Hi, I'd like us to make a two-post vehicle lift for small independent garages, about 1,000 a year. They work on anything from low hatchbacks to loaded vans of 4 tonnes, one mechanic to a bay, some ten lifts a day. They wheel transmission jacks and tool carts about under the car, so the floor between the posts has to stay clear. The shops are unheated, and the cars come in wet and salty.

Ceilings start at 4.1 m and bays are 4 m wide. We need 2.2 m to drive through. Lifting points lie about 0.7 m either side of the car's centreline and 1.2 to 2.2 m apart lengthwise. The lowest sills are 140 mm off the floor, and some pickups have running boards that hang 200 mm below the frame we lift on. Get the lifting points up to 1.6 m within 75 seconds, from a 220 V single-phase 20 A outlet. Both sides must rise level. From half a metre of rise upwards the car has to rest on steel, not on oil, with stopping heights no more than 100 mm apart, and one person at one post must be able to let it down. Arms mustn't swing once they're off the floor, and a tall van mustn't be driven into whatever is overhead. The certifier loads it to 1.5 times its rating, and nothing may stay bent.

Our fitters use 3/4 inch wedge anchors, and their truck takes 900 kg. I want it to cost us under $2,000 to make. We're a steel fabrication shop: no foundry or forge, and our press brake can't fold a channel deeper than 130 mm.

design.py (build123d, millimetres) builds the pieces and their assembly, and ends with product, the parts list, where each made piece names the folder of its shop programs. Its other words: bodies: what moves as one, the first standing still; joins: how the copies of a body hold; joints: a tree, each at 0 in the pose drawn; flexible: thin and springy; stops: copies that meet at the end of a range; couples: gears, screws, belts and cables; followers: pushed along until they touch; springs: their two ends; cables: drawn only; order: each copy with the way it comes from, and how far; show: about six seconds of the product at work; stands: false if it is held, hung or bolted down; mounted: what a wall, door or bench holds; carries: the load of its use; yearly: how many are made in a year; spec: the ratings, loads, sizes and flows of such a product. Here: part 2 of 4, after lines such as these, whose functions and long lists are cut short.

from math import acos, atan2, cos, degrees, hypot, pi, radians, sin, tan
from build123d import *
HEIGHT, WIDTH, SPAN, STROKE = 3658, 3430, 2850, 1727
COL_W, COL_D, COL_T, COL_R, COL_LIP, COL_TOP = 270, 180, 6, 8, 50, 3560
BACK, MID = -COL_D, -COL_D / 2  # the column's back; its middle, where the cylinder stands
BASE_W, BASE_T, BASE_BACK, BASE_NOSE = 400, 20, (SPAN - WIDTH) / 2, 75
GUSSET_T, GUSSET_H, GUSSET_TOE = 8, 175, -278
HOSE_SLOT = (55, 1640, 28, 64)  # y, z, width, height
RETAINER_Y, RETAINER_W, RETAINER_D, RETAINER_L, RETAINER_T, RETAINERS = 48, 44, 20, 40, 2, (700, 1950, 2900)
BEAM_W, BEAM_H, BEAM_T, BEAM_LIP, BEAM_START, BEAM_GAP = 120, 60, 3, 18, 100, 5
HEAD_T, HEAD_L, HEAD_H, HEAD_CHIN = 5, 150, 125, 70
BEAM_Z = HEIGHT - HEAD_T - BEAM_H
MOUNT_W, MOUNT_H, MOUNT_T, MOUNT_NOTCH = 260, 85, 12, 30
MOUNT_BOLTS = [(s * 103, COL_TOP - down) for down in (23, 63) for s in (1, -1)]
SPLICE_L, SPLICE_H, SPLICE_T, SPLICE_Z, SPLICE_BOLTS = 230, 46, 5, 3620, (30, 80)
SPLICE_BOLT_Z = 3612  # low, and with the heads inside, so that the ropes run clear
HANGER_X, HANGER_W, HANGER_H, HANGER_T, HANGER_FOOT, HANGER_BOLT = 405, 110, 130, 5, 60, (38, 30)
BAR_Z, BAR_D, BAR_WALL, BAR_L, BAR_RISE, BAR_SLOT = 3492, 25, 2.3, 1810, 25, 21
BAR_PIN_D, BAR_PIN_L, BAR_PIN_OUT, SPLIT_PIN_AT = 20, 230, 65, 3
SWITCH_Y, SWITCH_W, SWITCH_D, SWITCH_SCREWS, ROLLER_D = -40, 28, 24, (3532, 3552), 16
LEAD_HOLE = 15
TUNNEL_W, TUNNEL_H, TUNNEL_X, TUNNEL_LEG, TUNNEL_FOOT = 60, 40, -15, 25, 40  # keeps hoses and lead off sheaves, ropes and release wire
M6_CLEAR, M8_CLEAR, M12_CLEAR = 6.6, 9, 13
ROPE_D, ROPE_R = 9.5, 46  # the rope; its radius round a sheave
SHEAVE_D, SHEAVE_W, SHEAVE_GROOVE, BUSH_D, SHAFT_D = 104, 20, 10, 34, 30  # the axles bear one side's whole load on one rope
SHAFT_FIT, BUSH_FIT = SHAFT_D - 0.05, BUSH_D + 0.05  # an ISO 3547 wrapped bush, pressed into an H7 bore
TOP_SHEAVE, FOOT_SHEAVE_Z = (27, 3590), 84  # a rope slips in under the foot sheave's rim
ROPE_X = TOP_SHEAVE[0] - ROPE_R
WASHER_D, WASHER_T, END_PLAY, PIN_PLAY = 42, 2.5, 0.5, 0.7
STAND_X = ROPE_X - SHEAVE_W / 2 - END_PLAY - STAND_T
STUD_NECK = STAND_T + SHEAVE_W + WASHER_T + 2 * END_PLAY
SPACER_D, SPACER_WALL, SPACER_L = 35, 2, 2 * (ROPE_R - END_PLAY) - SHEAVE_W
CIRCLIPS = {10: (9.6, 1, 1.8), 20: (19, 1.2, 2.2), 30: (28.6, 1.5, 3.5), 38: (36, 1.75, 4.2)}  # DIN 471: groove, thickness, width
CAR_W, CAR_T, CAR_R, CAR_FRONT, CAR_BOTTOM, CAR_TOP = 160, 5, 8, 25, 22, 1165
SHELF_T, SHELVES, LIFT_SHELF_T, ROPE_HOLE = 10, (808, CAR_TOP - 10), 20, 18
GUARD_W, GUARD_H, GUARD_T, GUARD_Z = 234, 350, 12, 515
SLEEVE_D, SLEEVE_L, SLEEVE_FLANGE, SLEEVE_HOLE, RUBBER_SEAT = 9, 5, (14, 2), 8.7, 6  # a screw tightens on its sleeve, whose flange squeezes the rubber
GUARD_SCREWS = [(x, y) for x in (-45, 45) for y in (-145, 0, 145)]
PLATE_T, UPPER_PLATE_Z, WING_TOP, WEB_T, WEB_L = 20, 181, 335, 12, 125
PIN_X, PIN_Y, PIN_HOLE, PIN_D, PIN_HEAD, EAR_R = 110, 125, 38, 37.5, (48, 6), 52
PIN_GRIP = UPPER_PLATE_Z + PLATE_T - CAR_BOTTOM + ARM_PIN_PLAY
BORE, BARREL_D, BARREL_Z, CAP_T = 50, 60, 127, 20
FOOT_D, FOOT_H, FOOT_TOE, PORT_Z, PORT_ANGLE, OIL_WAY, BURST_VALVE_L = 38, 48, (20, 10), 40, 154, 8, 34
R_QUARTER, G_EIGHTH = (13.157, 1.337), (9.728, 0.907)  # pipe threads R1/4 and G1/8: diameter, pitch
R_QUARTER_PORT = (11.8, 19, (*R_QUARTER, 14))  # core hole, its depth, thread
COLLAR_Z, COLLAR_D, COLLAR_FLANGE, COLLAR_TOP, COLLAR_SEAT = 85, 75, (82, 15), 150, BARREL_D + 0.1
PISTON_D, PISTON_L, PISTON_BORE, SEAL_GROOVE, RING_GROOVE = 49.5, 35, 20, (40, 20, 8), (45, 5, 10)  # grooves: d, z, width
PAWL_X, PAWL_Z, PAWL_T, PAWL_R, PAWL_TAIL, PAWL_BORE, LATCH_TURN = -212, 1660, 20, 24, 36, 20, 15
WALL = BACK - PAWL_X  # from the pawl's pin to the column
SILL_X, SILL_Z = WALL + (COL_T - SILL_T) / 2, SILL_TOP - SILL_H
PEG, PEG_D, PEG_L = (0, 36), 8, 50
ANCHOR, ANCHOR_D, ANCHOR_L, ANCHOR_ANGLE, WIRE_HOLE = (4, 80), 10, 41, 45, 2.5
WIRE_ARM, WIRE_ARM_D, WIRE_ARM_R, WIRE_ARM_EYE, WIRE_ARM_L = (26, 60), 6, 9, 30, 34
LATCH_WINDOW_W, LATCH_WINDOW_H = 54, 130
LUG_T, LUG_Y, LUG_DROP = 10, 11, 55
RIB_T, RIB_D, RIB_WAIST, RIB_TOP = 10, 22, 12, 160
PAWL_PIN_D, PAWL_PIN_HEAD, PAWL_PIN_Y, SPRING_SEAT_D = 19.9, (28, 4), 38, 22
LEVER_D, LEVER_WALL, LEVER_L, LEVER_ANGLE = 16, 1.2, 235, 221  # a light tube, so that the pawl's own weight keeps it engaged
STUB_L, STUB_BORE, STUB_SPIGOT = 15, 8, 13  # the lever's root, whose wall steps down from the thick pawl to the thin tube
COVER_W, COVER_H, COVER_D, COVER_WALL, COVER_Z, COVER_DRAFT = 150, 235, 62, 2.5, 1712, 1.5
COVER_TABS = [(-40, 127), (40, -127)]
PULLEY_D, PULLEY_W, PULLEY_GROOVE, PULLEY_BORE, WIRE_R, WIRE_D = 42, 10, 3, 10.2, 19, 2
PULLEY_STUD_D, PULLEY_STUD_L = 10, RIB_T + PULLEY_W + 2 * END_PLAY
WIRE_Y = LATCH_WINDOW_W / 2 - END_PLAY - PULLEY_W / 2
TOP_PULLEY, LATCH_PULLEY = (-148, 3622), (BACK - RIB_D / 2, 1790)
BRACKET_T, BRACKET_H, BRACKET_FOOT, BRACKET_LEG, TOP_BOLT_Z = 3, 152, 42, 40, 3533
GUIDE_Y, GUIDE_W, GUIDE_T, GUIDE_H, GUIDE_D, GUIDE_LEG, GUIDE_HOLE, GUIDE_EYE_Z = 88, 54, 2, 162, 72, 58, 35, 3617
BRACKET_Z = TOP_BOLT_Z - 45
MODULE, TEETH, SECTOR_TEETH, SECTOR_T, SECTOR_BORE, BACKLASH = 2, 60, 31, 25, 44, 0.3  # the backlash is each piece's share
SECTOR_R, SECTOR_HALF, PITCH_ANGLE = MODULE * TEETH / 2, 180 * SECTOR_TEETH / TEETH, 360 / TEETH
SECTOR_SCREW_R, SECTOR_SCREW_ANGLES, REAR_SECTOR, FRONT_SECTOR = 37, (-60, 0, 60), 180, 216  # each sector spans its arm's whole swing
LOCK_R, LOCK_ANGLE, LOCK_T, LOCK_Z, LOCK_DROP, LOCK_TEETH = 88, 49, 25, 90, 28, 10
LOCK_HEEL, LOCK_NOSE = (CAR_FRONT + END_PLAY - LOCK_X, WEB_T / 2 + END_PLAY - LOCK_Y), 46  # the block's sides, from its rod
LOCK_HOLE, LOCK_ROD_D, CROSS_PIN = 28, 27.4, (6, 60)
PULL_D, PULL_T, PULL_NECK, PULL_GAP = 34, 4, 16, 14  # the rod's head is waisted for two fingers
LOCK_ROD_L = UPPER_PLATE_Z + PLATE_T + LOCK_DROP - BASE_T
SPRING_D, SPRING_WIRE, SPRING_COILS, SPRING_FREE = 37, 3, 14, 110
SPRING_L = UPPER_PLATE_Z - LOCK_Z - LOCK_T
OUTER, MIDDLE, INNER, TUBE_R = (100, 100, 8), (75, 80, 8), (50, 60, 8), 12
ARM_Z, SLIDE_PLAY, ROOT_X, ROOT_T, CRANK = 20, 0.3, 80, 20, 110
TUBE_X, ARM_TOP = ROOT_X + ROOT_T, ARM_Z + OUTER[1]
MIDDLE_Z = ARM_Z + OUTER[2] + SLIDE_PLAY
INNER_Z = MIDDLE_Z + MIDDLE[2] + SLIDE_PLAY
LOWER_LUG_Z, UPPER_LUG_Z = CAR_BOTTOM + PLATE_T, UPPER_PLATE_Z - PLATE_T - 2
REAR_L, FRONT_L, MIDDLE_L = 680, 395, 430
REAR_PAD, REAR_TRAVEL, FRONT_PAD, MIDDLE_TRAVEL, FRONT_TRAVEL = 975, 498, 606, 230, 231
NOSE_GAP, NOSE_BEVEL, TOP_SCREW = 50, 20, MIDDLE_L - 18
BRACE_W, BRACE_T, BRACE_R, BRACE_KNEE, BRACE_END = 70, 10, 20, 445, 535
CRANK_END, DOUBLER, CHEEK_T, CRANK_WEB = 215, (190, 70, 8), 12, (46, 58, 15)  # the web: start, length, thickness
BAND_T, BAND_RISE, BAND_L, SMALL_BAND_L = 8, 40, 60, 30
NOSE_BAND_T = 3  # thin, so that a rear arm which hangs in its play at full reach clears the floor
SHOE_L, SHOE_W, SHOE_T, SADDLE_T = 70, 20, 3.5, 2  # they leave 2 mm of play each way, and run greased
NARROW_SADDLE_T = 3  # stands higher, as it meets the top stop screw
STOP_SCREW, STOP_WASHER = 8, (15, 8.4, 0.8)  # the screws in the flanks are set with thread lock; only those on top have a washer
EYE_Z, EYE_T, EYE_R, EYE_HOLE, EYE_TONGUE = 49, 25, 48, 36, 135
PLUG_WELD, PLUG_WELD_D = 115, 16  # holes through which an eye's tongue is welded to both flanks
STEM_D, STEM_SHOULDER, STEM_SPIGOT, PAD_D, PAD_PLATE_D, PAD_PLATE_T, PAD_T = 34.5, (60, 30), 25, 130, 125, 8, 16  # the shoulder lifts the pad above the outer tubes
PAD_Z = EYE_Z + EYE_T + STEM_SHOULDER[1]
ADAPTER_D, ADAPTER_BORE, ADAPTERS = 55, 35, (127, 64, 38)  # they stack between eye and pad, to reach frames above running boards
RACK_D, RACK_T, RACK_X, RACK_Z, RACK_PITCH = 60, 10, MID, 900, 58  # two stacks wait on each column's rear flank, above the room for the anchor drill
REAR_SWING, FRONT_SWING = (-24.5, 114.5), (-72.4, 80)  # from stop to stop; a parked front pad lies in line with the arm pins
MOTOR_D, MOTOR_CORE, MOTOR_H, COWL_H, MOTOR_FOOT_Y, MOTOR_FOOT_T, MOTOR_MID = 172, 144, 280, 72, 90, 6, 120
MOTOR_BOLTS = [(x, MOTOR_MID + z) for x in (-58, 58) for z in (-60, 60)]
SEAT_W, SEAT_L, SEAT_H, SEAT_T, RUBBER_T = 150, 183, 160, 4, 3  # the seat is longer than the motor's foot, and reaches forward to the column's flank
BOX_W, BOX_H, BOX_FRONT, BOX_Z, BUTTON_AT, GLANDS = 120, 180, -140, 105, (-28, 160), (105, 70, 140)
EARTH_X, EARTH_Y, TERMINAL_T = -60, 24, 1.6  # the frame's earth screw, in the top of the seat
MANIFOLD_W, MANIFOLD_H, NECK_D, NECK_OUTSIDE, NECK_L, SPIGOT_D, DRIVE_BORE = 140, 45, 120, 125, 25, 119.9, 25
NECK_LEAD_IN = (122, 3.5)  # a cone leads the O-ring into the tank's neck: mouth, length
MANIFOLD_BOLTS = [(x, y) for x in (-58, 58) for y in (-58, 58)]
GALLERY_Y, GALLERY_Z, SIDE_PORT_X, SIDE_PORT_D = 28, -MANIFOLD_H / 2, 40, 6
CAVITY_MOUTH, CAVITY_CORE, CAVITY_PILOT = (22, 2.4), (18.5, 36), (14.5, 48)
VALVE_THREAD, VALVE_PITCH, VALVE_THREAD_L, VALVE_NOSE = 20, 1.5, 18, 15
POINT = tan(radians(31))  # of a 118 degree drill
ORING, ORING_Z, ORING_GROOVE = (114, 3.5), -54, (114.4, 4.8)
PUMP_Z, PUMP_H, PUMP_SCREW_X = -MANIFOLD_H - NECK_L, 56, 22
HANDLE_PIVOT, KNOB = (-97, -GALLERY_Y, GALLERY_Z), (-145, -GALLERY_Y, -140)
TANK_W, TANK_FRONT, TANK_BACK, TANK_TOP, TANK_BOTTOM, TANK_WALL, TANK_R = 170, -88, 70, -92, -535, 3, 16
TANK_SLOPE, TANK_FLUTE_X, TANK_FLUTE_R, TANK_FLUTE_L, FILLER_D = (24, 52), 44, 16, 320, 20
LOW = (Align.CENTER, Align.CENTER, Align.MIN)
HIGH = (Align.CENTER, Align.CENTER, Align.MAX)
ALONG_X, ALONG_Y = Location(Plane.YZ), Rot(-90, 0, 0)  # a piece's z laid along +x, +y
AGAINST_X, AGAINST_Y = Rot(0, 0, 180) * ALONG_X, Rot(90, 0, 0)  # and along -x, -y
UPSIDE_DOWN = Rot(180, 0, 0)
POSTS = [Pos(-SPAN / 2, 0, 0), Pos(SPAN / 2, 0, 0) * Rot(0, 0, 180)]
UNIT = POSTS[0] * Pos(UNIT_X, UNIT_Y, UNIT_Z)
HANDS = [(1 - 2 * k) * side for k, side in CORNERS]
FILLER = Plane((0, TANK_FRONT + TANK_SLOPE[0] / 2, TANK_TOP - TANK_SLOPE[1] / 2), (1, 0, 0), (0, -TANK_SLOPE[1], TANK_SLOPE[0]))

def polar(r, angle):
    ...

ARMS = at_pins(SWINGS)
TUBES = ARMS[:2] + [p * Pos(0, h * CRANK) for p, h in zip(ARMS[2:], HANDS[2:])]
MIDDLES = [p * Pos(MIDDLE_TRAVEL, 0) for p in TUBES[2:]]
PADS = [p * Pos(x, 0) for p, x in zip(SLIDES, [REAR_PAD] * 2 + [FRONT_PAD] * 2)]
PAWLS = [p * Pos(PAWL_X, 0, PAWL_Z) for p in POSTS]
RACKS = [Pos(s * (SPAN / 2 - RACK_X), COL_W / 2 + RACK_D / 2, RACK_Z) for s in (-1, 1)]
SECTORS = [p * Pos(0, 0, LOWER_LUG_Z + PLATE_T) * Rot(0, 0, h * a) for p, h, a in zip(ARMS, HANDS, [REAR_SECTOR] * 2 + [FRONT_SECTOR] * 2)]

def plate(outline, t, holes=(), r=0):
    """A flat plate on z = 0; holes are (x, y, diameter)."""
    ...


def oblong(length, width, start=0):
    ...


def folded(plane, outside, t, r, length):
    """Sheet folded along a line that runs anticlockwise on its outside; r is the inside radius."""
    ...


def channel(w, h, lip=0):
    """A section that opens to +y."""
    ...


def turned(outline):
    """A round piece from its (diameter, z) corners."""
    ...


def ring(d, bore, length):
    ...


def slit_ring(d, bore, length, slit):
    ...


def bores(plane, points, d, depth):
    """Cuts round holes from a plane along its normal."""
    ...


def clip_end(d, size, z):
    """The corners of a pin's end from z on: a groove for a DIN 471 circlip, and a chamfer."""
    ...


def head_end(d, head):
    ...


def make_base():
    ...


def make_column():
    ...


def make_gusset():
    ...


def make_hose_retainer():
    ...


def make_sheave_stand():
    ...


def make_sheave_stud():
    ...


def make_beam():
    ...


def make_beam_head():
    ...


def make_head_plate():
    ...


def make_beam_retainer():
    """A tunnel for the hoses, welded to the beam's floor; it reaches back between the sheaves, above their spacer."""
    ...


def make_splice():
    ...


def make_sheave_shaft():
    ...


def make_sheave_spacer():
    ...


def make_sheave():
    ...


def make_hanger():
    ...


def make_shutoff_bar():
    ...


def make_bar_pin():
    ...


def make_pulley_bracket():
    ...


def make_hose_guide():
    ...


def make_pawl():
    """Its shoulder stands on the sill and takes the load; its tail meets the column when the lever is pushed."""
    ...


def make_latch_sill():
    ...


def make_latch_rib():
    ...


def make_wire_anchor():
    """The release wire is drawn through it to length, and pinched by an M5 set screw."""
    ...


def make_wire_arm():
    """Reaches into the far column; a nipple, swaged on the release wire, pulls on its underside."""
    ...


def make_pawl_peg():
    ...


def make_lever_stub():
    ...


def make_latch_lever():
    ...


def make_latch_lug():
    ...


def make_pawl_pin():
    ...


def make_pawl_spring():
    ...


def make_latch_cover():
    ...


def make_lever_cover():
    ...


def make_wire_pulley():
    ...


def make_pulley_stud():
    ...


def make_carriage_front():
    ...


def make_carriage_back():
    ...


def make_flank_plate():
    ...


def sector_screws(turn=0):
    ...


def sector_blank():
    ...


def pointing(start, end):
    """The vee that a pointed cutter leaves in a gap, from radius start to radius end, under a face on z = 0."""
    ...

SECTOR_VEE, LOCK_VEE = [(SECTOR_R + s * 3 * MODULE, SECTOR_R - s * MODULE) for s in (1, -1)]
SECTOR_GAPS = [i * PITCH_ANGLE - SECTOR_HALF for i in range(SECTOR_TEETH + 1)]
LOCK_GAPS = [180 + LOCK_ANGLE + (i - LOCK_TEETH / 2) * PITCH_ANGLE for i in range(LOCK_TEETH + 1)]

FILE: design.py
def make_sector():
    base = SECTOR_R * cos(radians(20))

    def flank(r):
        involute = lambda a: tan(a) - a
        return degrees((pi * MODULE - 2 * BACKLASH) / (4 * SECTOR_R) + involute(radians(20)) - involute(acos(base / r)))

    radii = [SECTOR_R + k * MODULE for k in (-1.25, 0, 1.2)]
    with BuildPart() as sector:
        with BuildSketch():
            with BuildSketch(mode=Mode.PRIVATE) as tooth:
                with BuildLine():
                    left, right = [ThreePointArc(*[polar(r, s * flank(r)) for r in radii]) for s in (1, -1)]
                    Line(left @ 1, right @ 1)
                    Polyline(left @ 0, (SECTOR_R / 2, 0), right @ 0)
                make_face()
            Circle(radii[0])
            with PolarLocations(0, SECTOR_TEETH, 180 / TEETH - SECTOR_HALF, 2 * SECTOR_HALF):
                add(tooth.sketch)
        extrude(amount=SECTOR_T)
        add(sector_blank(), mode=Mode.INTERSECT)
        with Locations(*sector_screws()):
            Hole(M12_CLEAR / 2)
        with Locations(*[Pos(0, 0, SECTOR_T) * Rot(0, 0, a) for a in SECTOR_GAPS]):
            add(pointing(*SECTOR_VEE), mode=Mode.SUBTRACT)
    return sector.part


def lock_blank():
    """It stands in the corner of carriage and centre web, which take most of its load; its hollow lies round the sector."""
    x, y = LOCK_HEEL
    with BuildPart() as blank:
        with BuildSketch():
            Polygon((x, y + 15), (x + 15, y), (LOCK_NOSE, y), (LOCK_NOSE, LOCK_NOSE), (x, LOCK_NOSE), align=None)
            with Locations(polar(LOCK_R, LOCK_ANGLE)):
                Circle(SECTOR_R - MODULE, mode=Mode.SUBTRACT)
        extrude(amount=LOCK_T)
        Hole(LOCK_HOLE / 2)
    return blank.part


def lock_gaps():
    """The outline of the inner teeth, about the arm's pin."""
    half, slope = pi * MODULE / 4 + BACKLASH / 2, tan(radians(20))
    gap = [Vector(SECTOR_R + k * MODULE, s * (half - k * MODULE * slope)) for k, s in ((-1.25, -1), (1.25, -1), (1.25, 1), (-1.25, 1))]
    return [(0, 0)] + [tuple(corner.rotate(Axis.Z, a))[:2] for a in LOCK_GAPS for corner in gap]


def make_lock_block():
    """Its teeth are pointed on both faces, so that it serves either hand."""
    pin = Pos(*polar(LOCK_R, LOCK_ANGLE))
    with BuildPart() as block:
        add(lock_blank())
        with Locations(pin):
            add(plate(lock_gaps(), LOCK_T), mode=Mode.SUBTRACT)
        with Locations(*[pin * Rot(0, 0, a) * face for a in LOCK_GAPS for face in (Pos(0, 0, LOCK_T), UPSIDE_DOWN)]):
            add(pointing(*LOCK_VEE), mode=Mode.SUBTRACT)
        add(bores(Plane.YZ.offset(LOCK_HEEL[0]), [(0, LOCK_T / 2)], CROSS_PIN[0], LOCK_NOSE - LOCK_HEEL[0]), mode=Mode.SUBTRACT)
    return block.part


def make_lock_rod():
    neck, top = -PULL_T - PULL_GAP, -2 * PULL_T - PULL_GAP
    with BuildPart() as rod:
        add(turned([(0, top), (PULL_D - 2, top), (PULL_D, top + 1), (PULL_D, neck), (PULL_NECK, neck), (PULL_NECK, -PULL_T), (PULL_D, -PULL_T), (PULL_D, 0),
                    (LOCK_ROD_D, 0), (LOCK_ROD_D, LOCK_ROD_L - 1.5), (LOCK_ROD_D - 3, LOCK_ROD_L), (0, LOCK_ROD_L)]))
        with Locations(Plane.YZ), Locations((0, LOCK_ROD_L + BASE_T - LOCK_Z - LOCK_T / 2)):
            Cylinder(CROSS_PIN[0] / 2, LOCK_HOLE, mode=Mode.SUBTRACT)
    return rod.part


def make_lock_spring():
    return ring(SPRING_D, SPRING_D - 2 * SPRING_WIRE, SPRING_L)


def make_arm_pin():
    return turned(head_end(PIN_D, PIN_HEAD) + clip_end(PIN_D, PIN_HOLE, PIN_GRIP))


# Arms
def tube(size, length, screw=None):
    """A box section along x; screw is the plane from which its M8 stop screw enters."""
    w, h, wall = size
    with BuildPart() as part:
        with BuildSketch(Plane.YZ):
            RectangleRounded(w, h, TUBE_R)
            RectangleRounded(w - 2 * wall, h - 2 * wall, TUBE_R - wall, mode=Mode.SUBTRACT)
        extrude(amount=length)
        if screw:
            add(bores(screw, [(0, 0)], STOP_SCREW, wall), mode=Mode.SUBTRACT)
    return part.part


def stop_screw_x(travel):
    return travel + SHOE_L + STOP_SCREW / 2


def make_rear_tube():
    return tube(OUTER, REAR_L, Plane((stop_screw_x(REAR_TRAVEL), -OUTER[0] / 2, 0), z_dir=(0, 1, 0)))


def make_front_tube():
    return tube(OUTER, FRONT_L, Plane((stop_screw_x(MIDDLE_TRAVEL), -OUTER[0] / 2, 0), z_dir=(0, 1, 0)))


def make_middle_tube():
    return tube(MIDDLE, MIDDLE_L, Plane((TOP_SCREW, 0, MIDDLE[1] / 2), z_dir=(0, 0, -1)))


def sliding_tube(size, z, pad):
    with BuildPart() as part:
        add(tube(size, pad - NOSE_GAP - TUBE_X))
        split(bisect_by=Plane((pad - NOSE_GAP - TUBE_X, 0, -size[1] / 2), z_dir=(1, 0, tan(radians(NOSE_BEVEL)))), keep=Keep.BOTTOM)
        add(bores(Plane.XZ.offset(-size[0] / 2), [(pad - PLUG_WELD - TUBE_X, EYE_Z + EYE_T / 2 - z - size[1] / 2)], PLUG_WELD_D, size[0]), mode=Mode.SUBTRACT)
    return part.part


def make_rear_slide():
    return sliding_tube(MIDDLE, MIDDLE_Z, REAR_PAD)


def make_front_slide():
    return sliding_tube(INNER, INNER_Z, FRONT_PAD)


def make_root_plate():
    return plate(oblong(UPPER_LUG_Z - ARM_Z, OUTER[0]), ROOT_T)


def lug(outline, sector=None):
    with BuildPart() as part:
        with BuildSketch():
            Circle(EAR_R)
            Polygon(*outline, align=None)
        extrude(amount=PLATE_T)
        Hole(PIN_HOLE / 2)
        if sector:
            with Locations(*sector_screws(sector)):
                Hole(6)  # M12
    return part.part


def make_rear_lower_lug():
    return lug([(0, -EAR_R), (ROOT_X, 8 - EAR_R), (ROOT_X, EAR_R - 8), (0, EAR_R)], REAR_SECTOR)


def make_rear_upper_lug():
    return lug([(0, -EAR_R), (TUBE_X, 8 - EAR_R), (TUBE_X, EAR_R - 8), (0, EAR_R)])


def cranked(outer_corners):
    """A front lug's outline: its inner edge leaves the ear on a tangent."""
    toe = (CRANK_END, CRANK - OUTER[0] / 2 - 15)
    return [polar(EAR_R, degrees(atan2(toe[1], toe[0]) - acos(EAR_R / hypot(*toe)))), toe, *outer_corners, (0, EAR_R)]


def make_front_lower_lug():
    side = CRANK - OUTER[0] / 2
    return lug(cranked([(CRANK_END, side), (ROOT_X, side), (ROOT_X, CRANK), (58, 75)]), FRONT_SECTOR)


def make_front_upper_lug():
    """The hollow of its outer edge meets the wing's tip, and ends the outward swing."""
    side, hollow = CRANK + OUTER[0] / 2, Vector(CAR_FRONT - PIN_X, EAR_R).rotate(Axis.Z, -FRONT_SWING[1])
    return lug(cranked([(CRANK_END, side), (ROOT_X - 5, side), (hollow.X, hollow.Y)]))


def make_crank_web():
    return plate(oblong(UPPER_LUG_Z - LOWER_LUG_Z - PLATE_T, CRANK_WEB[1]), CRANK_WEB[2])


def make_riser():
    return plate(oblong(UPPER_LUG_Z - ARM_TOP, OUTER[0] - 2 * TUBE_R), ROOT_T)


def make_cheek():
    return plate(oblong(CRANK_END - ROOT_T - TUBE_X, UPPER_LUG_Z - ARM_TOP), CHEEK_T)


def make_doubler():
    return plate(oblong(*DOUBLER[:2]), DOUBLER[2], r=3)


def make_brace():
    rise = UPPER_LUG_Z + PLATE_T - BRACE_T - 1 - ARM_TOP
    with BuildPart() as brace:
        add(folded(Plane.XZ.offset(-BRACE_W / 2), [(TUBE_X, rise), (BRACE_KNEE, 0), (BRACE_END, 0)], BRACE_T, BRACE_R, BRACE_W))
        fillet(brace.edges().filter_by(Axis.Z).group_by(Axis.X)[-1], 25)
    return brace.part

def band(size, length, t=BAND_T):
    """It ends at x = 0, and the tube lies on z = 0."""
    return folded(Plane.YZ.shift_origin((0, 0, -t)).offset(-length), channel(size[0] + 2 * t, BAND_RISE + t), t, TUBE_R, length)


def make_mouth_band():
    return band(OUTER, BAND_L)


def make_small_band():
    return band(MIDDLE, SMALL_BAND_L)


def make_nose_band():
    return band(MIDDLE, SMALL_BAND_L, NOSE_BAND_T)


def make_shoe():
    return plate(oblong(SHOE_L, SHOE_W), SHOE_T)


def saddle(size, t):
    """Bears under the roof of the tube round it, clear of corners as round as the wall is thick; it is welded down to its own tube's flanks."""
    return plate(oblong(SHOE_L, size[0] - 4 * size[2] - 4), t)


def make_wide_saddle():
    return saddle(OUTER, SADDLE_T)


def make_narrow_saddle():
    return saddle(MIDDLE, NARROW_SADDLE_T)


def eye(size):
    with BuildPart() as part:
        with BuildSketch() as flat:
            Circle(EYE_R)
            Polygon(*oblong(EYE_TONGUE, size[0] - 2 * size[2] - 0.2, -EYE_TONGUE), align=None)
        extrude(amount=EYE_T)
        Hole(EYE_HOLE / 2)
    return part.part


def make_rear_eye():
    return eye(MIDDLE)


def make_front_eye():
    return eye(INNER)

def make_pad_stem():
    (d, t), low = STEM_SHOULDER, -STEM_SHOULDER[1] - EYE_T
    return turned([(0, low), (STEM_D - 3, low), (STEM_D, low + 1.5), (STEM_D, -t), (d, -t), (d, 0), (STEM_SPIGOT - 0.3, 0), (STEM_SPIGOT - 0.3, PAD_PLATE_T),
                   (6, PAD_PLATE_T), (6, -6), (5, -6), (5, -10), (0, -10)])  # M6


def adapter(height):
    """Its peg is the pad's; its socket takes the pad or another adapter."""
    return turned([(0, -EYE_T), (STEM_D - 3, -EYE_T), (STEM_D, 1.5 - EYE_T), (STEM_D, 0), (ADAPTER_D, 0), (ADAPTER_D, height - 1), (ADAPTER_D - 2, height),
                   (ADAPTER_BORE + 2, height), (ADAPTER_BORE, height - 1), (ADAPTER_BORE, height - EYE_T - 2), (0, height - EYE_T - 2)])


def make_long_adapter():
    return adapter(ADAPTERS[0])


def make_middle_adapter():
    return adapter(ADAPTERS[1])


def make_short_adapter():
    return adapter(ADAPTERS[2])


def make_adapter_rack():
    with BuildPart() as rack:
        with BuildSketch() as flat:
            Rectangle(2 * RACK_PITCH, RACK_D)
            fillet(flat.vertices().group_by(Axis.Y)[-1], RACK_PITCH / 2)
        extrude(amount=RACK_T)
        with GridLocations(RACK_PITCH, 0, 2, 1):
            Hole(EYE_HOLE / 2)
    return rack.part


def make_pad_plate():
    return ring(PAD_PLATE_D, STEM_SPIGOT, PAD_PLATE_T)


def make_pad():
    with BuildPart() as pad:
        Cylinder(PAD_D / 2, PAD_T, align=LOW)
        fillet(pad.edges().sort_by(Axis.Z)[-1], 4)
        with BuildSketch(Plane.XY.offset(PAD_T)):
            Circle(54)
            Circle(49, mode=Mode.SUBTRACT)
            with PolarLocations(30, 6):
                Circle(11)
        extrude(amount=-3, mode=Mode.SUBTRACT)
        with Locations((0, 0, PAD_T)):
            CounterBoreHole(SLEEVE_HOLE / 2, SLEEVE_FLANGE[0] / 2 + 0.5, PAD_T - RUBBER_SEAT)
    return pad.part


# Power unit
def manifold_holes():
    """(mouth, way in, diameter, depth, thread); a thread is (diameter, pitch, depth).

    The pump feeds the rear gallery, between the relief and the check valve. Behind the check valve a cross bore joins the
    outlet to the lowering valve, which empties through the front gallery and the throttle into the return pipe."""
    w, up = MANIFOLD_W / 2, (0, 0, 1)
    rise = GALLERY_Z - PUMP_Z
    steps = [(*CAVITY_CORE, (VALVE_THREAD, VALVE_PITCH, VALVE_THREAD_L)), (*CAVITY_MOUTH, None), (OIL_WAY, w + 2, None), (*CAVITY_PILOT, None)]
    holes = [((s * w, y, GALLERY_Z), (-s, 0, 0), *step) for step in steps for s in (1, -1) for y in (GALLERY_Y, -GALLERY_Y)]
    holes += [((-SIDE_PORT_X, w, GALLERY_Z), (0, -1, 0), *R_QUARTER_PORT),
              ((-SIDE_PORT_X, w, GALLERY_Z), (0, -1, 0), OIL_WAY, w + GALLERY_Y - 6, None),
              ((0, GALLERY_Y, PUMP_Z), up, SIDE_PORT_D, rise, None),
              ((SIDE_PORT_X, GALLERY_Y, PUMP_Z), up, SIDE_PORT_D, rise, None),
              ((SIDE_PORT_X, -GALLERY_Y, PUMP_Z), up, 8.8, rise, (*G_EIGHTH, 12)),
              ((0, 0, PUMP_Z), up, DRIVE_BORE, -PUMP_Z, None)]
    holes += [((x, 0, PUMP_Z), up, 6.8, 22, (8, 1.25, 17)) for x in (PUMP_SCREW_X, -PUMP_SCREW_X)]
    return holes + [((x, y, -MANIFOLD_H), up, M6_CLEAR, MANIFOLD_H, None) for x, y in MANIFOLD_BOLTS]


def make_manifold():
    with BuildPart() as manifold:
        Box(MANIFOLD_W, MANIFOLD_W, MANIFOLD_H, align=HIGH)
        Cylinder(SPIGOT_D / 2, -PUMP_Z, align=HIGH)
        chamfer(manifold.edges().sort_by(Axis.Z)[0], 1.5)
        with Locations((0, 0, ORING_Z - ORING_GROOVE[1] / 2)):
            add(ring(NECK_D, *ORING_GROOVE), mode=Mode.SUBTRACT)
        for mouth, way, d, depth, thread in manifold_holes():
            with Locations(Plane(mouth, z_dir=way)):
                Cylinder(d / 2, depth, align=LOW, mode=Mode.SUBTRACT)
                if thread:
                    Cylinder(thread[0] / 2, thread[2], align=LOW, mode=Mode.SUBTRACT)
                if (d, depth) in (CAVITY_MOUTH, CAVITY_CORE, CAVITY_PILOT):
                    with Locations((0, 0, depth)):
                        Cone(d / 2, 0, d / 2 * POINT, align=LOW, mode=Mode.SUBTRACT)  # leads the seal into the next step
                if (d, depth) == CAVITY_PILOT:
                    Cylinder(VALVE_NOSE / 2, depth, align=LOW, mode=Mode.SUBTRACT)
    return manifold.part


def tank_shape(inset=0, neck=-MANIFOLD_H - 0.1):
    with BuildPart() as shape:
        with BuildSketch(Plane.YZ):
            Polygon((TANK_FRONT, TANK_BOTTOM), (TANK_BACK, TANK_BOTTOM), (TANK_BACK, TANK_TOP), (TANK_FRONT + TANK_SLOPE[0], TANK_TOP),
                    (TANK_FRONT, TANK_TOP - TANK_SLOPE[1]), align=None)
            if inset:
                offset(amount=-inset)
        extrude(amount=TANK_W / 2 - inset, both=True)
        fillet(shape.edges(), TANK_R - inset)
        with Locations((0, 0, neck)):
            Cylinder(NECK_OUTSIDE / 2 - inset, neck - TANK_TOP + 30, align=HIGH)
        fillet(shape.edges(Select.NEW), 3 + inset)
        middle = (TANK_TOP - TANK_SLOPE[1] + TANK_BOTTOM) / 2
        for x in (TANK_FLUTE_X, -TANK_FLUTE_X):
            centre = Vector(x, TANK_FRONT - TANK_FLUTE_R + 5, middle)
            with BuildSketch(Plane(centre, (0, 0, 1), (0, 1, 0))):
                SlotCenterToCenter(TANK_FLUTE_L, 2 * (TANK_FLUTE_R + inset))
                split(bisect_by=Plane.XZ)
            revolve(axis=Axis(centre, (0, 0, 1)), mode=Mode.SUBTRACT)
        with Locations(Pos(0, TANK_FRONT - TANK_FLUTE_R + 3, middle + TANK_FLUTE_L / 2 - 4) * ALONG_X):  # a cross flute joins their tops
            Cylinder(TANK_FLUTE_R + inset, 2 * TANK_FLUTE_X, mode=Mode.SUBTRACT)
    return shape.part


def make_tank():
    with BuildPart() as tank:
        add(tank_shape())
        add(tank_shape(TANK_WALL), mode=Mode.SUBTRACT)
        with Locations((0, 0, -MANIFOLD_H)):
            Cylinder(NECK_D / 2, NECK_L + 2, align=HIGH, mode=Mode.SUBTRACT)  # the neck is bored for the spigot's O-ring
            Cone(NECK_D / 2, NECK_LEAD_IN[0] / 2, NECK_LEAD_IN[1], align=HIGH, mode=Mode.SUBTRACT)
        with Locations(FILLER):
            Cylinder(FILLER_D / 2, 4 * TANK_WALL, mode=Mode.SUBTRACT)
    return tank.part


# Bought parts
HEXAGONS = {8: (13, 5.3, 6.8, 9.2), 12: (18, 7.5, 10.8, 14.4), 16: (24, 10, 14.8, 14.8)}  # across flats, head, nut, locknut


def hexagon(flats, height):
    with BuildPart() as part:
        with BuildSketch():
            RegularPolygon(flats / 2, 6, major_radius=False)
        extrude(amount=height)
    return part.part


def make_bolt(d, length):
    with BuildPart() as bolt:
        add(hexagon(*HEXAGONS[d][:2]))
        Cylinder(d / 2, length, align=HIGH)
    return bolt.part


def make_nut(d):
    flats, _, height, top = HEXAGONS[d]
    with BuildPart() as nut:
        add(hexagon(flats, height))
        Cylinder(0.45 * flats, top, align=LOW)
        Hole(d / 2)
    return nut.part


def socket_head(d, length, head, height, key, edge):
    with BuildPart() as screw:
        Cylinder(head / 2, height, align=LOW)
        fillet(screw.edges().sort_by(Axis.Z)[-1], edge)
        Cylinder(d / 2, length, align=HIGH)
        with Locations((0, 0, 0.45 * height)):
            add(hexagon(key, height), mode=Mode.SUBTRACT)
    return screw.part


def make_cap_screw(d, length):
    head, key = {4: (7, 3), 5: (8.5, 4), 6: (10, 5), 8: (13, 6), 12: (18, 10)}[d]
    return socket_head(d, length, head, d, key, d / 10)


def make_button_screw(d, length):
    head, key = {5: (9.5, 3), 8: (14, 5)}[d]
    return socket_head(d, length, head, 0.55 * d, key, 0.44 * d)


def make_set_screw():
    with BuildPart() as screw:
        Cylinder(2.5, 8, align=HIGH)
        add(Pos(0, 0, -3) * hexagon(2.5, 3), mode=Mode.SUBTRACT)
    return screw.part


def make_screw_sleeve():
    (flange, t), bore = SLEEVE_FLANGE, 6.4
    return turned([(bore, 0), (SLEEVE_D, 0), (SLEEVE_D, SLEEVE_L), (flange, SLEEVE_L), (flange, SLEEVE_L + t), (bore, SLEEVE_L + t)])


def make_ring_terminal():
    with BuildPart() as terminal:
        Cylinder(4, TERMINAL_T, align=LOW)
        add(plate([(0, -4), (4, -4), (9, -1), (9, 1), (4, 4), (0, 4)], TERMINAL_T))
        Hole(2.15)
        add(Pos(7, 0, 2.1) * ALONG_X * ring(4.2, 2.6, 7))
    return terminal.part


def make_filler_cap():
    bead = -TANK_WALL - 0.5
    return turned([(0, -10), (FILLER_D - 2, -10), (FILLER_D + 2, bead), (FILLER_D, bead), (FILLER_D, 0), (34, 0), (34, 12), (30, 14), (0, 14)])


def make_circlip(size):
    groove, t, width = CIRCLIPS[size]
    return slit_ring(groove + 2 * width, groove, t, 0.5)  # without its lugs


def make_lever_cap():
    bore = LEVER_D - 2 * LEVER_WALL
    return turned([(8, -10), (bore, -10), (bore, 0), (LEVER_D, 0), (LEVER_D, 2), (LEVER_D - 3, 4), (0, 4), (0, 1), (8, 1)])  # without its ribs


def make_split_pin():
    with BuildPart() as pin:
        Cylinder(2.25, BAR_PIN_D + 2, align=HIGH)
        with Locations(Pos(0, 0, 4) * Rot(90, 0, 0)):
            Torus(3.3, 1.2)
        for angle in (130, -130):
            with Locations(Pos(0, 0, -BAR_PIN_D - 1.5) * Rot(0, angle, 0)):
                Box(2, 3.5, 11, align=LOW)
    return pin.part


def make_grommet(hole, bore, panel):
    return turned([(bore, -2), (hole + 4, -2), (hole + 4, 0), (hole, 0), (hole, panel), (hole + 4, panel), (hole + 4, panel + 2), (bore, panel + 2)])


def make_slot_grommet():
    w, h = HOSE_SLOT[2:]
    with BuildPart() as grommet:
        for grow, start, length, mode in ((0, 0, COL_T, Mode.ADD), (1.5, -2, 2, Mode.ADD), (1.5, COL_T, 2, Mode.ADD), (-3, -2, COL_T + 4, Mode.SUBTRACT)):
            with BuildSketch(Plane.XY.offset(start)):
                RectangleRounded(w + 2 * grow, h + 2 * grow, 8 + grow)
            extrude(amount=length, mode=mode)
    return grommet.part


def make_cable_end():
    return turned([(0, -38), (16, -38), (16, 125), (12, 130), (ROPE_D, 130), (ROPE_D, 65), (0, 65)])  # M16 stud and swaged sleeve


def make_piston_seal():
    d = SEAL_GROOVE[0]
    return turned([(d, 0), (BORE - 0.4, 0), (BORE + 1.4, 6), (BORE, 7), (d + 7, 7), (d + 5, 4), (d + 3, 7), (d, 7)])  # its lip is drawn unsqueezed


def make_guide_ring():
    """Split, so that it snaps into its groove and grows into its own gap when warm."""
    return slit_ring(BORE - 0.1, RING_GROOVE[0], RING_GROOVE[2] - 0.3, 2)


def make_elbow():
    with BuildPart() as elbow:
        Cylinder(R_QUARTER[0] / 2, 11, align=HIGH)
        Cylinder(7, 28, align=LOW)
        with Locations(Pos(0, 0, 26) * ALONG_X):
            Box(16, 16, 16)
            add(hexagon(17, 28))
            Cylinder(3, 28, align=LOW, mode=Mode.SUBTRACT)
        with Locations((0, 0, 29)):
            Cylinder(3, 41, align=HIGH, mode=Mode.SUBTRACT)
    return elbow.part


def make_burst_valve():
    with BuildPart() as valve:
        add(hexagon(19, BURST_VALVE_L))
        Cylinder(R_QUARTER[0] / 2, 11, align=HIGH)
        with Locations((0, 0, BURST_VALVE_L)):
            CounterBoreHole(3, R_QUARTER[0] / 2, 13)
    return valve.part


def make_tee():
    with BuildPart() as tee:
        Box(20, 42, 20)
        for x, y in ((10, -11), (-40, -11), (-40, 11)):
            with Locations(Pos(x, y, 0) * ALONG_X):
                add(hexagon(17, 30))
    return tee.part


def make_limit_switch():
    with BuildPart() as switch:
        with Locations((-SWITCH_D / 2, 0, -10)):
            Box(SWITCH_D, SWITCH_W, 62, align=LOW)
            fillet(switch.edges().filter_by(Axis.X), 3)
            Cylinder(7, 70, align=LOW)
        add(bores(Plane.YZ.offset(-SWITCH_D - 8), [(0, 0)], 6, 8))
        add(bores(Plane.YZ.offset(-SWITCH_D), [(0, z - SWITCH_Z) for z in SWITCH_SCREWS], 5.5, SWITCH_D), mode=Mode.SUBTRACT)
    return switch.part


SWITCH_Z = BAR_Z + (BAR_PIN_D + ROLLER_D) / 2


def make_switch_lever():
    with BuildPart() as lever:
        with BuildSketch(Plane.YZ.offset(-SWITCH_D - 0.3)):
            with Locations((-SWITCH_Y / 2, 0)):
                SlotCenterToCenter(-SWITCH_Y, 12)
            Circle(3.05, mode=Mode.SUBTRACT)
        extrude(amount=-7)
        add(bores(Plane.YZ.offset(-SWITCH_D - 15), [(-SWITCH_Y, 0)], ROLLER_D, 8))
    return lever.part


def make_motor():
    with BuildPart() as motor:
        Box(MANIFOLD_W, MANIFOLD_W, 14, align=LOW)
        fillet(motor.edges().filter_by(Axis.Z), 10)
        Cylinder(MOTOR_CORE / 2, MOTOR_H - COWL_H, align=LOW)
        with BuildSketch(Plane.XY.offset(35)):
            for start in (-32, 148):
                with PolarLocations(MOTOR_CORE / 2 + 5, 8, start, 64, endpoint=True):
                    Rectangle(MOTOR_D / 2 - MOTOR_CORE / 2 + 2, 3)
        extrude(amount=MOTOR_H - COWL_H - 35)
        with Locations((0, MOTOR_FOOT_Y, MOTOR_MID)):
            Box(SEAT_W, MOTOR_FOOT_T, SEAT_H, align=(Align.CENTER, Align.MAX, Align.CENTER))
            Box(60, 30, SEAT_H, align=(Align.CENTER, Align.MAX, Align.CENTER))
        add(bores(Plane.XZ.offset(-MOTOR_FOOT_Y), MOTOR_BOLTS, M8_CLEAR, MOTOR_FOOT_T), mode=Mode.SUBTRACT)
        add(bores(Plane.XY, MANIFOLD_BOLTS, 6, 14), mode=Mode.SUBTRACT)  # M6
        Cylinder(DRIVE_BORE / 2 - 0.05, 4, align=HIGH)  # pilot
        Cylinder(7, 15, align=HIGH)
        Box(5, 12, 33, align=HIGH)  # drive tang
    return motor.part


def make_fan_cowl():
    with BuildPart() as cowl:
        Cylinder(MOTOR_D / 2, COWL_H, align=LOW)
        fillet(cowl.edges().sort_by(Axis.Z)[-1], 14)
        with Locations((0, 0, 26)):
            add(ring(MOTOR_D + 2, MOTOR_D - 3, 3), mode=Mode.SUBTRACT)
        with BuildSketch(Plane.XY.offset(COWL_H)):
            with PolarLocations(44, 16):
                SlotOverall(44, 6)
        extrude(amount=-6, mode=Mode.SUBTRACT)
    return cowl.part


def make_control_box():
    front = Plane.XZ.offset(-BOX_FRONT)
    with BuildPart() as box:
        with BuildSketch(front):
            with Locations((0, BOX_Z)):
                RectangleRounded(BOX_W, BOX_H, 18)
        extrude(amount=BOX_FRONT + MOTOR_CORE / 2)
        fillet(box.faces().sort_by(Axis.Y)[0].edges(), 4)
        with BuildSketch(front.offset(-8)):  # the lid's seam
            with Locations((0, BOX_Z)):
                RectangleRounded(BOX_W + 2, BOX_H + 2, 19)
                RectangleRounded(BOX_W - 2, BOX_H - 2, 17, mode=Mode.SUBTRACT)
        extrude(amount=-1.5, mode=Mode.SUBTRACT)
        with Locations(front), Locations((0, BOX_Z)), GridLocations(BOX_W - 26, BOX_H - 26, 2, 2):
            add(make_button_screw(5, 3))
        add(bores(front, [BUTTON_AT], 30, 8))
        add(bores(front, [(0, 65)], 32, 4))  # cap of the breaker's reset
        add(bores(front.offset(-6), [BUTTON_AT], 22.2, 14), mode=Mode.SUBTRACT)
        add(bores(Plane.YZ.offset(-BOX_W / 2 - 16), [(BOX_FRONT + 22, z) for z in GLANDS], 20, 16))  # cable glands
    return box.part


def make_pump():
    with BuildPart() as pump:
        Box(60, 76, PUMP_H, align=HIGH)
        fillet(pump.edges().filter_by(Axis.Z), 8)
        Cylinder(DRIVE_BORE / 2 - 0.05, 5, align=LOW)
        Cylinder(6, 15, align=LOW)
        Box(5, 10, 33, align=LOW)  # drive tang
        add(bores(Plane.XY.offset(-PUMP_H), [(PUMP_SCREW_X, 0), (-PUMP_SCREW_X, 0)], M8_CLEAR, PUMP_H), mode=Mode.SUBTRACT)
        with Locations((0, -18, -PUMP_H)):
            Cylinder(8, 370, align=HIGH)  # suction pipe
        with Locations((0, -18, -PUMP_H - 370)):
            Cylinder(28, 22, align=HIGH)  # strainer
    return pump.part


def make_coupling():
    with BuildPart() as coupling:
        Cylinder(11, 39.5)
        Box(5.1, 12.1, 40, mode=Mode.SUBTRACT)
    return coupling.part


def make_valve(stem):
    """A cartridge for an M20 x 1.5 cavity; stem is the length of its adjuster."""
    with BuildPart() as valve:
        add(hexagon(27, 12))
        Cylinder(VALVE_THREAD / 2, VALVE_THREAD_L - 3, align=HIGH)
        Cylinder(VALVE_NOSE / 2 - 0.1, CAVITY_PILOT[1] - 2, align=HIGH)
        for d, depth in ((CAVITY_MOUTH[0], CAVITY_MOUTH[1] / 2), (VALVE_NOSE, CAVITY_PILOT[1] - 6)):  # its two O-rings, as squeezed
            with Locations((0, 0, -depth)):
                Torus(d / 2 - 1.1, 1.1)
        Cylinder(6, 12 + stem, align=LOW)
    return valve.part


def make_lowering_valve():
    reach = -HANDLE_PIVOT[0] - MANIFOLD_W / 2
    with BuildPart() as valve:
        add(make_valve(0))
        with Locations((0, 0, 12)):
            Box(20, 16, reach - 4, align=LOW)
        with Locations((0, 0, 16)):
            Box(10.2, 16, reach, align=LOW, mode=Mode.SUBTRACT)
        with Locations(Pos(0, 0, reach) * ALONG_X):
            Cylinder(2, 20)
    return valve.part


def make_lowering_handle():
    way = Vector(KNOB) - Vector(HANDLE_PIVOT)
    with BuildPart() as handle:
        with Locations(Plane((0, 0, 0), z_dir=way)):
            Cylinder(4, way.length, align=LOW)
        with Locations(way):
            Sphere(12.5)
        with Locations(ALONG_Y):
            Cylinder(7, 10)
            Cylinder(2.05, 10, mode=Mode.SUBTRACT)
    return handle.part


def make_band_clamp():
    with BuildPart() as clamp:
        add(ring(NECK_OUTSIDE + 1.6, NECK_OUTSIDE, 12))
        with Locations((NECK_OUTSIDE / 2 + 5, 0, 6)):
            Box(9, 24, 12)
    return clamp.part


def make_plug():
    with BuildPart() as plug:
        Cylinder(18, 55, align=LOW)
        fillet(plug.edges().sort_by(Axis.Z)[-1], 8)
        with PolarLocations(9, 3):
            Box(1.6, 6.4, 17, align=HIGH)
    return plug.part


def each(places, piece, *spots):
    """A copy of the piece at every spot of every place."""
    return [place * spot * piece for place in places for spot in spots or [Location()]]


def shoe_spots(size):
    """On both flanks of a sliding tube's inner end."""
    return [Pos(TUBE_X, size[0] / 2, ARM_Z + OUTER[1] / 2) * ALONG_Y, Pos(TUBE_X, -size[0] / 2, ARM_Z + OUTER[1] / 2) * AGAINST_Y]


BOTH = (1, -1)
REARS, FRONTS = ARMS[:2], ARMS[2:]
UPRIGHT = Location(Plane((0, 0, 0), (0, 0, 1), (1, 0, 0)))  # a plate stands across x, its length upward
SHEAVES = [Pos(ROPE_X, 0, FOOT_SHEAVE_Z) * ALONG_X] + [Pos(TOP_SHEAVE[0], s * ROPE_R, TOP_SHEAVE[1]) * ALONG_Y for s in BOTH]
SHAFT = Pos(TOP_SHEAVE[0], 0, TOP_SHEAVE[1]) * ALONG_Y
PULLEYS = [post * Pos(x, WIRE_Y, z) * AGAINST_Y for post, (x, z) in ((POSTS[0], TOP_PULLEY), (POSTS[1], TOP_PULLEY), (POSTS[0], LATCH_PULLEY))]

LEVER = PAWLS[0] * Rot(0, 90 - LEVER_ANGLE, 0) * Pos(0, 0, PAWL_R + STUB_L)
WIRE_ANCHOR = PAWLS[0] * Pos(ANCHOR[0], -PAWL_T / 2, ANCHOR[1]) * Rot(0, -ANCHOR_ANGLE, 0) * ALONG_Y
WIRE_CRANK = PAWLS[1] * Pos(WIRE_ARM[0], 0, WIRE_ARM[1])
COVER = Pos(BACK, 0, COVER_Z) * AGAINST_X
GUARD = Pos(CAR_FRONT, 0, GUARD_Z) * ALONG_X

SLEEVES = [p * GUARD * Pos(x, y) for p in POSTS for x, y in GUARD_SCREWS] + [p * Pos(0, 0, PAD_Z + PAD_PLATE_T) for p in PADS]
SECTOR_SEATS = [p * Pos(x, y, SECTOR_T) for p in SECTORS for x, y in sector_screws()]
FLANK_SEATS = [p * Pos(TUBE_X + stop_screw_x(travel), 0, ARM_Z + OUTER[1] / 2) * Rot(90 * h, 0, 0) * Pos(0, 0, OUTER[0] / 2)
               for p, travel, h in zip(TUBES, [REAR_TRAVEL] * 2 + [MIDDLE_TRAVEL] * 2, [1, 1] + HANDS[2:])]
TOP_SEATS = [p * Pos(TUBE_X + TOP_SCREW, 0, MIDDLE_Z + MIDDLE[1] + STOP_WASHER[2]) for p in MIDDLES]
MANIFOLD_SEATS = [UNIT * Pos(x, y, -MANIFOLD_H) * UPSIDE_DOWN for x, y in MANIFOLD_BOLTS]
PUMP_SEATS = [UNIT * Pos(s * PUMP_SCREW_X, 0, PUMP_Z - PUMP_H) * UPSIDE_DOWN for s in BOTH]
SEAT = UNIT * Pos(0, MOTOR_FOOT_Y + RUBBER_T)
EARTH = SEAT * Pos(EARTH_X, EARTH_Y, MOTOR_MID + SEAT_H / 2) * Rot(0, 0, 180)
CABLE_ENDS = [Pos(ROPE_X, ROPE_R, SHELVES[0] + SHELF_T) * UPSIDE_DOWN, Pos(ROPE_X, ROPE_R, SHELVES[1])]
PAWL_SPRING = Pos(0, PAWL_PIN_Y - 2.5, 0) * AGAINST_Y
SWITCH = POSTS[0] * Pos(HANGER_X, SWITCH_Y, SWITCH_Z)
TEE = Pos(-150, 0, BEAM_Z + BEAM_T + 10)
PLUG = POSTS[0] * Pos(-330, 260, 18) * AGAINST_Y
FOOT = Rot(0, 0, PORT_ANGLE - 90)  # its port points to the hose's run, behind the carriage
FOOT_PORT = FOOT * Pos(0, FOOT_D / 2, PORT_Z) * ALONG_Y
FOOT_ELBOW = FOOT_PORT * Pos(0, 0, BURST_VALVE_L) * Rot(0, 0, -90)
STACKS = [p * Pos(s * RACK_PITCH / 2, 0, RACK_T) for p in RACKS for s in BOTH]
UNIT_ELBOW = Pos(-SIDE_PORT_X, MANIFOLD_W / 2, GALLERY_Z) * ALONG_Y * Rot(0, 0, 180)
# Bolts with nuts: where the head bears, and the grip
HEAD_BOLTS = [(Pos(MOUNT_T, y, z) * ALONG_X, MOUNT_T + COL_T) for y, z in MOUNT_BOLTS]
BEAM_BOLTS = ([(Pos(SPAN / 2 + x, BEAM_T - BEAM_W / 2, SPLICE_BOLT_Z) * ALONG_Y, SPLICE_T + BEAM_T) for x in SPLICE_BOLTS]
              + [(Pos(HANGER_X + HANGER_BOLT[0], s * HANGER_BOLT[1], BEAM_Z - HANGER_T) * UPSIDE_DOWN, HANGER_T + BEAM_T) for s in BOTH])
TOP_BOLTS = [(Pos(BACK, y, TOP_BOLT_Z) * AGAINST_X, COL_T + t) for y, t in ((0, BRACKET_T), (GUIDE_Y, GUIDE_T))]
UNIT_BOLTS = [(Pos(x, MOTOR_FOOT_Y - MOTOR_FOOT_T, z) * AGAINST_Y, MOTOR_FOOT_T + RUBBER_T + SEAT_T) for x, z in MOTOR_BOLTS]


def heads(bolts):
    return [spot for spot, _ in bolts]


def nuts(bolts):
    return [spot * Pos(0, 0, -grip) * UPSIDE_DOWN for spot, grip in bolts]


def valve_spot(x, y):
    return Pos(x * MANIFOLD_W / 2, y * GALLERY_Y, GALLERY_Z) * (ALONG_X if x > 0 else AGAINST_X)


if __name__ == "__main__":
    washer, shoe, clip = ring(WASHER_D, SHAFT_D + 0.1, WASHER_T), make_shoe(), make_circlip(SHAFT_D)
    assembly = Compound(children=[
        *each(POSTS, make_base()),  # Base
        *each(POSTS, make_column()),  # Column
        *each(POSTS, make_gusset(), *[Pos(0, y, BASE_T) * AGAINST_Y for y in (COL_W / 2 + GUSSET_T, -COL_W / 2)]),  # Gusset
        *each(POSTS, make_hose_retainer(), *[Pos(BACK + COL_T + RETAINER_D, RETAINER_Y, z) * Rot(0, 0, 90) for z in RETAINERS]),  # Hose retainer
        *each(POSTS, make_sheave_stand(), Pos(STAND_X, 0, BASE_T) * ALONG_X),  # Sheave stand
        *each(POSTS, make_sheave_stud(), Pos(STAND_X, 0, FOOT_SHEAVE_Z) * ALONG_X),  # Sheave stud
        *each(POSTS, make_beam(), Pos(0, 0, BEAM_Z)),  # Beam
        *each(POSTS, make_beam_retainer(), Pos(0, 0, BEAM_Z + BEAM_T + TUNNEL_H)),  # Beam retainer
        *each(POSTS, make_beam_head(), Pos(0, 0, HEIGHT)),  # Beam head
        *each(POSTS, make_head_plate(), Pos(0, 0, COL_TOP) * ALONG_X),  # Head plate
        *each(POSTS, make_splice(), Pos(SPAN / 2, -BEAM_W / 2, SPLICE_Z) * AGAINST_Y),  # Splice
        *each(POSTS, make_bolt(12, 35), *heads(HEAD_BOLTS)),  # Head bolt
        *each(POSTS, make_bolt(12, 25), *heads(BEAM_BOLTS)),  # Beam bolt
        *each(POSTS, make_nut(12), *nuts(HEAD_BOLTS + BEAM_BOLTS)),  # Beam nut
        *each(POSTS, make_sheave_shaft(), SHAFT),  # Sheave shaft
        *each(POSTS, make_sheave_spacer(), SHAFT * Pos(0, 0, -SPACER_L / 2)),  # Sheave spacer
        *each(POSTS, make_sheave(), *SHEAVES),  # Sheave
        *each(POSTS, ring(BUSH_FIT, SHAFT_D, SHEAVE_W), *[p * Pos(0, 0, -SHEAVE_W / 2) for p in SHEAVES]),  # Bush
        *each(POSTS, washer, *[SHEAVES[i] * Pos(0, 0, s * (SHEAVE_W / 2 + END_PLAY + WASHER_T / 2) - WASHER_T / 2) for i, s in ((0, 1), (1, 1), (2, -1))]),  # Sheave washer
        *each(POSTS, clip, Pos(STAND_X + STUD_NECK, 0, FOOT_SHEAVE_Z) * ALONG_X, *[SHAFT * r * Pos(0, 0, BEAM_W / 2 + HEAD_T + END_PLAY) for r in (Rot(), UPSIDE_DOWN)]),  # Shaft circlip
        *each(POSTS, make_hanger(), Pos(HANGER_X, 0, BEAM_Z)),  # Hanger
        Pos(-BAR_L / 2, 0, BAR_Z) * ALONG_X * make_shutoff_bar(),  # Shutoff bar-1
        *each(POSTS, make_bar_pin(), Pos(HANGER_X - BAR_PIN_OUT, 0, BAR_Z) * ALONG_X),  # Bar pin
        *each(POSTS, make_split_pin(), Pos(HANGER_X - SPLIT_PIN_AT, BAR_PIN_D / 2, BAR_Z) * ALONG_Y * Rot(0, 0, 90)),  # Split pin
        SWITCH * make_limit_switch(),  # Limit switch-1
        SWITCH * make_switch_lever(),  # Switch lever-1
        *each([SWITCH], make_cap_screw(5, 30), *[Pos(-SWITCH_D, 0, z - SWITCH_Z) * AGAINST_X for z in SWITCH_SCREWS]),  # Switch screw
        POSTS[0] * Pos(HANGER_X - SWITCH_D / 2, SWITCH_Y, BEAM_Z) * make_grommet(LEAD_HOLE, 8, BEAM_T),  # Lead grommet-1
        POSTS[0] * Pos(BACK, *HOSE_SLOT[:2]) * ALONG_X * make_slot_grommet(),  # Slot grommet-1
        *each(POSTS, make_pulley_bracket(), Pos(BACK + COL_T, 0, BRACKET_Z)),  # Pulley bracket
        *each(POSTS, make_hose_guide(), Pos(BACK + COL_T, GUIDE_Y, BRACKET_Z)),  # Hose guide
        *each(POSTS, make_grommet(GUIDE_HOLE, 28, GUIDE_T), Pos(BACK + COL_T + GUIDE_D - GUIDE_T, GUIDE_Y, GUIDE_EYE_Z) * ALONG_X),  # Hose grommet
        *each(POSTS, make_bolt(8, 20), *heads(TOP_BOLTS)),  # Bracket bolt
        *each(POSTS, make_nut(8), *nuts(TOP_BOLTS)),  # Bracket nut
        *each(PULLEYS, make_pulley_stud(), Pos(0, 0, PULLEY_W / 2 + END_PLAY - PULLEY_STUD_L)),  # Pulley stud
        *each(PULLEYS, make_wire_pulley()),  # Wire pulley
        *each(PULLEYS, make_circlip(PULLEY_STUD_D), Pos(0, 0, PULLEY_W / 2 + END_PLAY)),  # Pulley circlip
        *each(PAWLS, make_latch_sill(), Pos(SILL_X, 0, SILL_Z)),  # Latch sill
        *each(PAWLS, make_latch_rib(), *[Pos(WALL, y, 0) * AGAINST_Y for y in (LATCH_WINDOW_W / 2 + RIB_T, -LATCH_WINDOW_W / 2)]),  # Latch rib
        *each(PAWLS, make_latch_lug(), *[Pos(0, y, 0) * AGAINST_Y for y in (LUG_Y + LUG_T, -LUG_Y)]),  # Latch lug
        *each(PAWLS, make_pawl(), Pos(0, PAWL_T / 2, 0) * AGAINST_Y),  # Pawl
        *each(PAWLS, make_pawl_peg(), Pos(PEG[0], -PAWL_T / 2, PEG[1]) * ALONG_Y),  # Pawl peg
        LEVER * make_lever_stub(),  # Lever stub-1
        LEVER * make_latch_lever(),  # Latch lever-1
        LEVER * Pos(0, 0, LEVER_L) * make_lever_cap(),  # Lever cap-1
        WIRE_ANCHOR * make_wire_anchor(),  # Wire anchor-1
        WIRE_ANCHOR * Pos(0, 0, PAWL_T / 2 + WIRE_Y + WIRE_D / 2 + 8) * make_set_screw(),  # Wire screw-1
        WIRE_CRANK * make_wire_arm(),  # Wire arm-1
        *each(PAWLS, make_pawl_pin(), Pos(0, PAWL_PIN_Y, 0) * AGAINST_Y),  # Pawl pin
        *each(PAWLS, make_circlip(PAWL_BORE), Pos(0, -LUG_Y - LUG_T - PIN_PLAY, 0) * AGAINST_Y),  # Pawl circlip
        *each(PAWLS, make_pawl_spring(), PAWL_SPRING),  # Pawl spring
        POSTS[0] * COVER * make_lever_cover(),  # Lever cover-1
        POSTS[1] * COVER * make_latch_cover(),  # Latch cover-1
        *each(POSTS, ring(12, 6.4, 1.6), *[COVER * Pos(x, y, COVER_WALL) for x, y in COVER_TABS]),  # Cover washer
        *each(POSTS, make_cap_screw(6, 10), *[COVER * Pos(x, y, COVER_WALL + 1.6) for x, y in COVER_TABS]),  # Cover screw
        *each(POSTS, make_carriage_front()),  # Carriage front
        *each(POSTS, make_carriage_back()),  # Carriage back
        *each(POSTS, make_flank_plate(), *[Pos(0, s * (CAR_W / 2 - CAR_T), (CAR_BOTTOM + COLLAR_TOP) / 2) * Rot(90 * s, 0, 0) for s in BOTH]),  # Flank plate
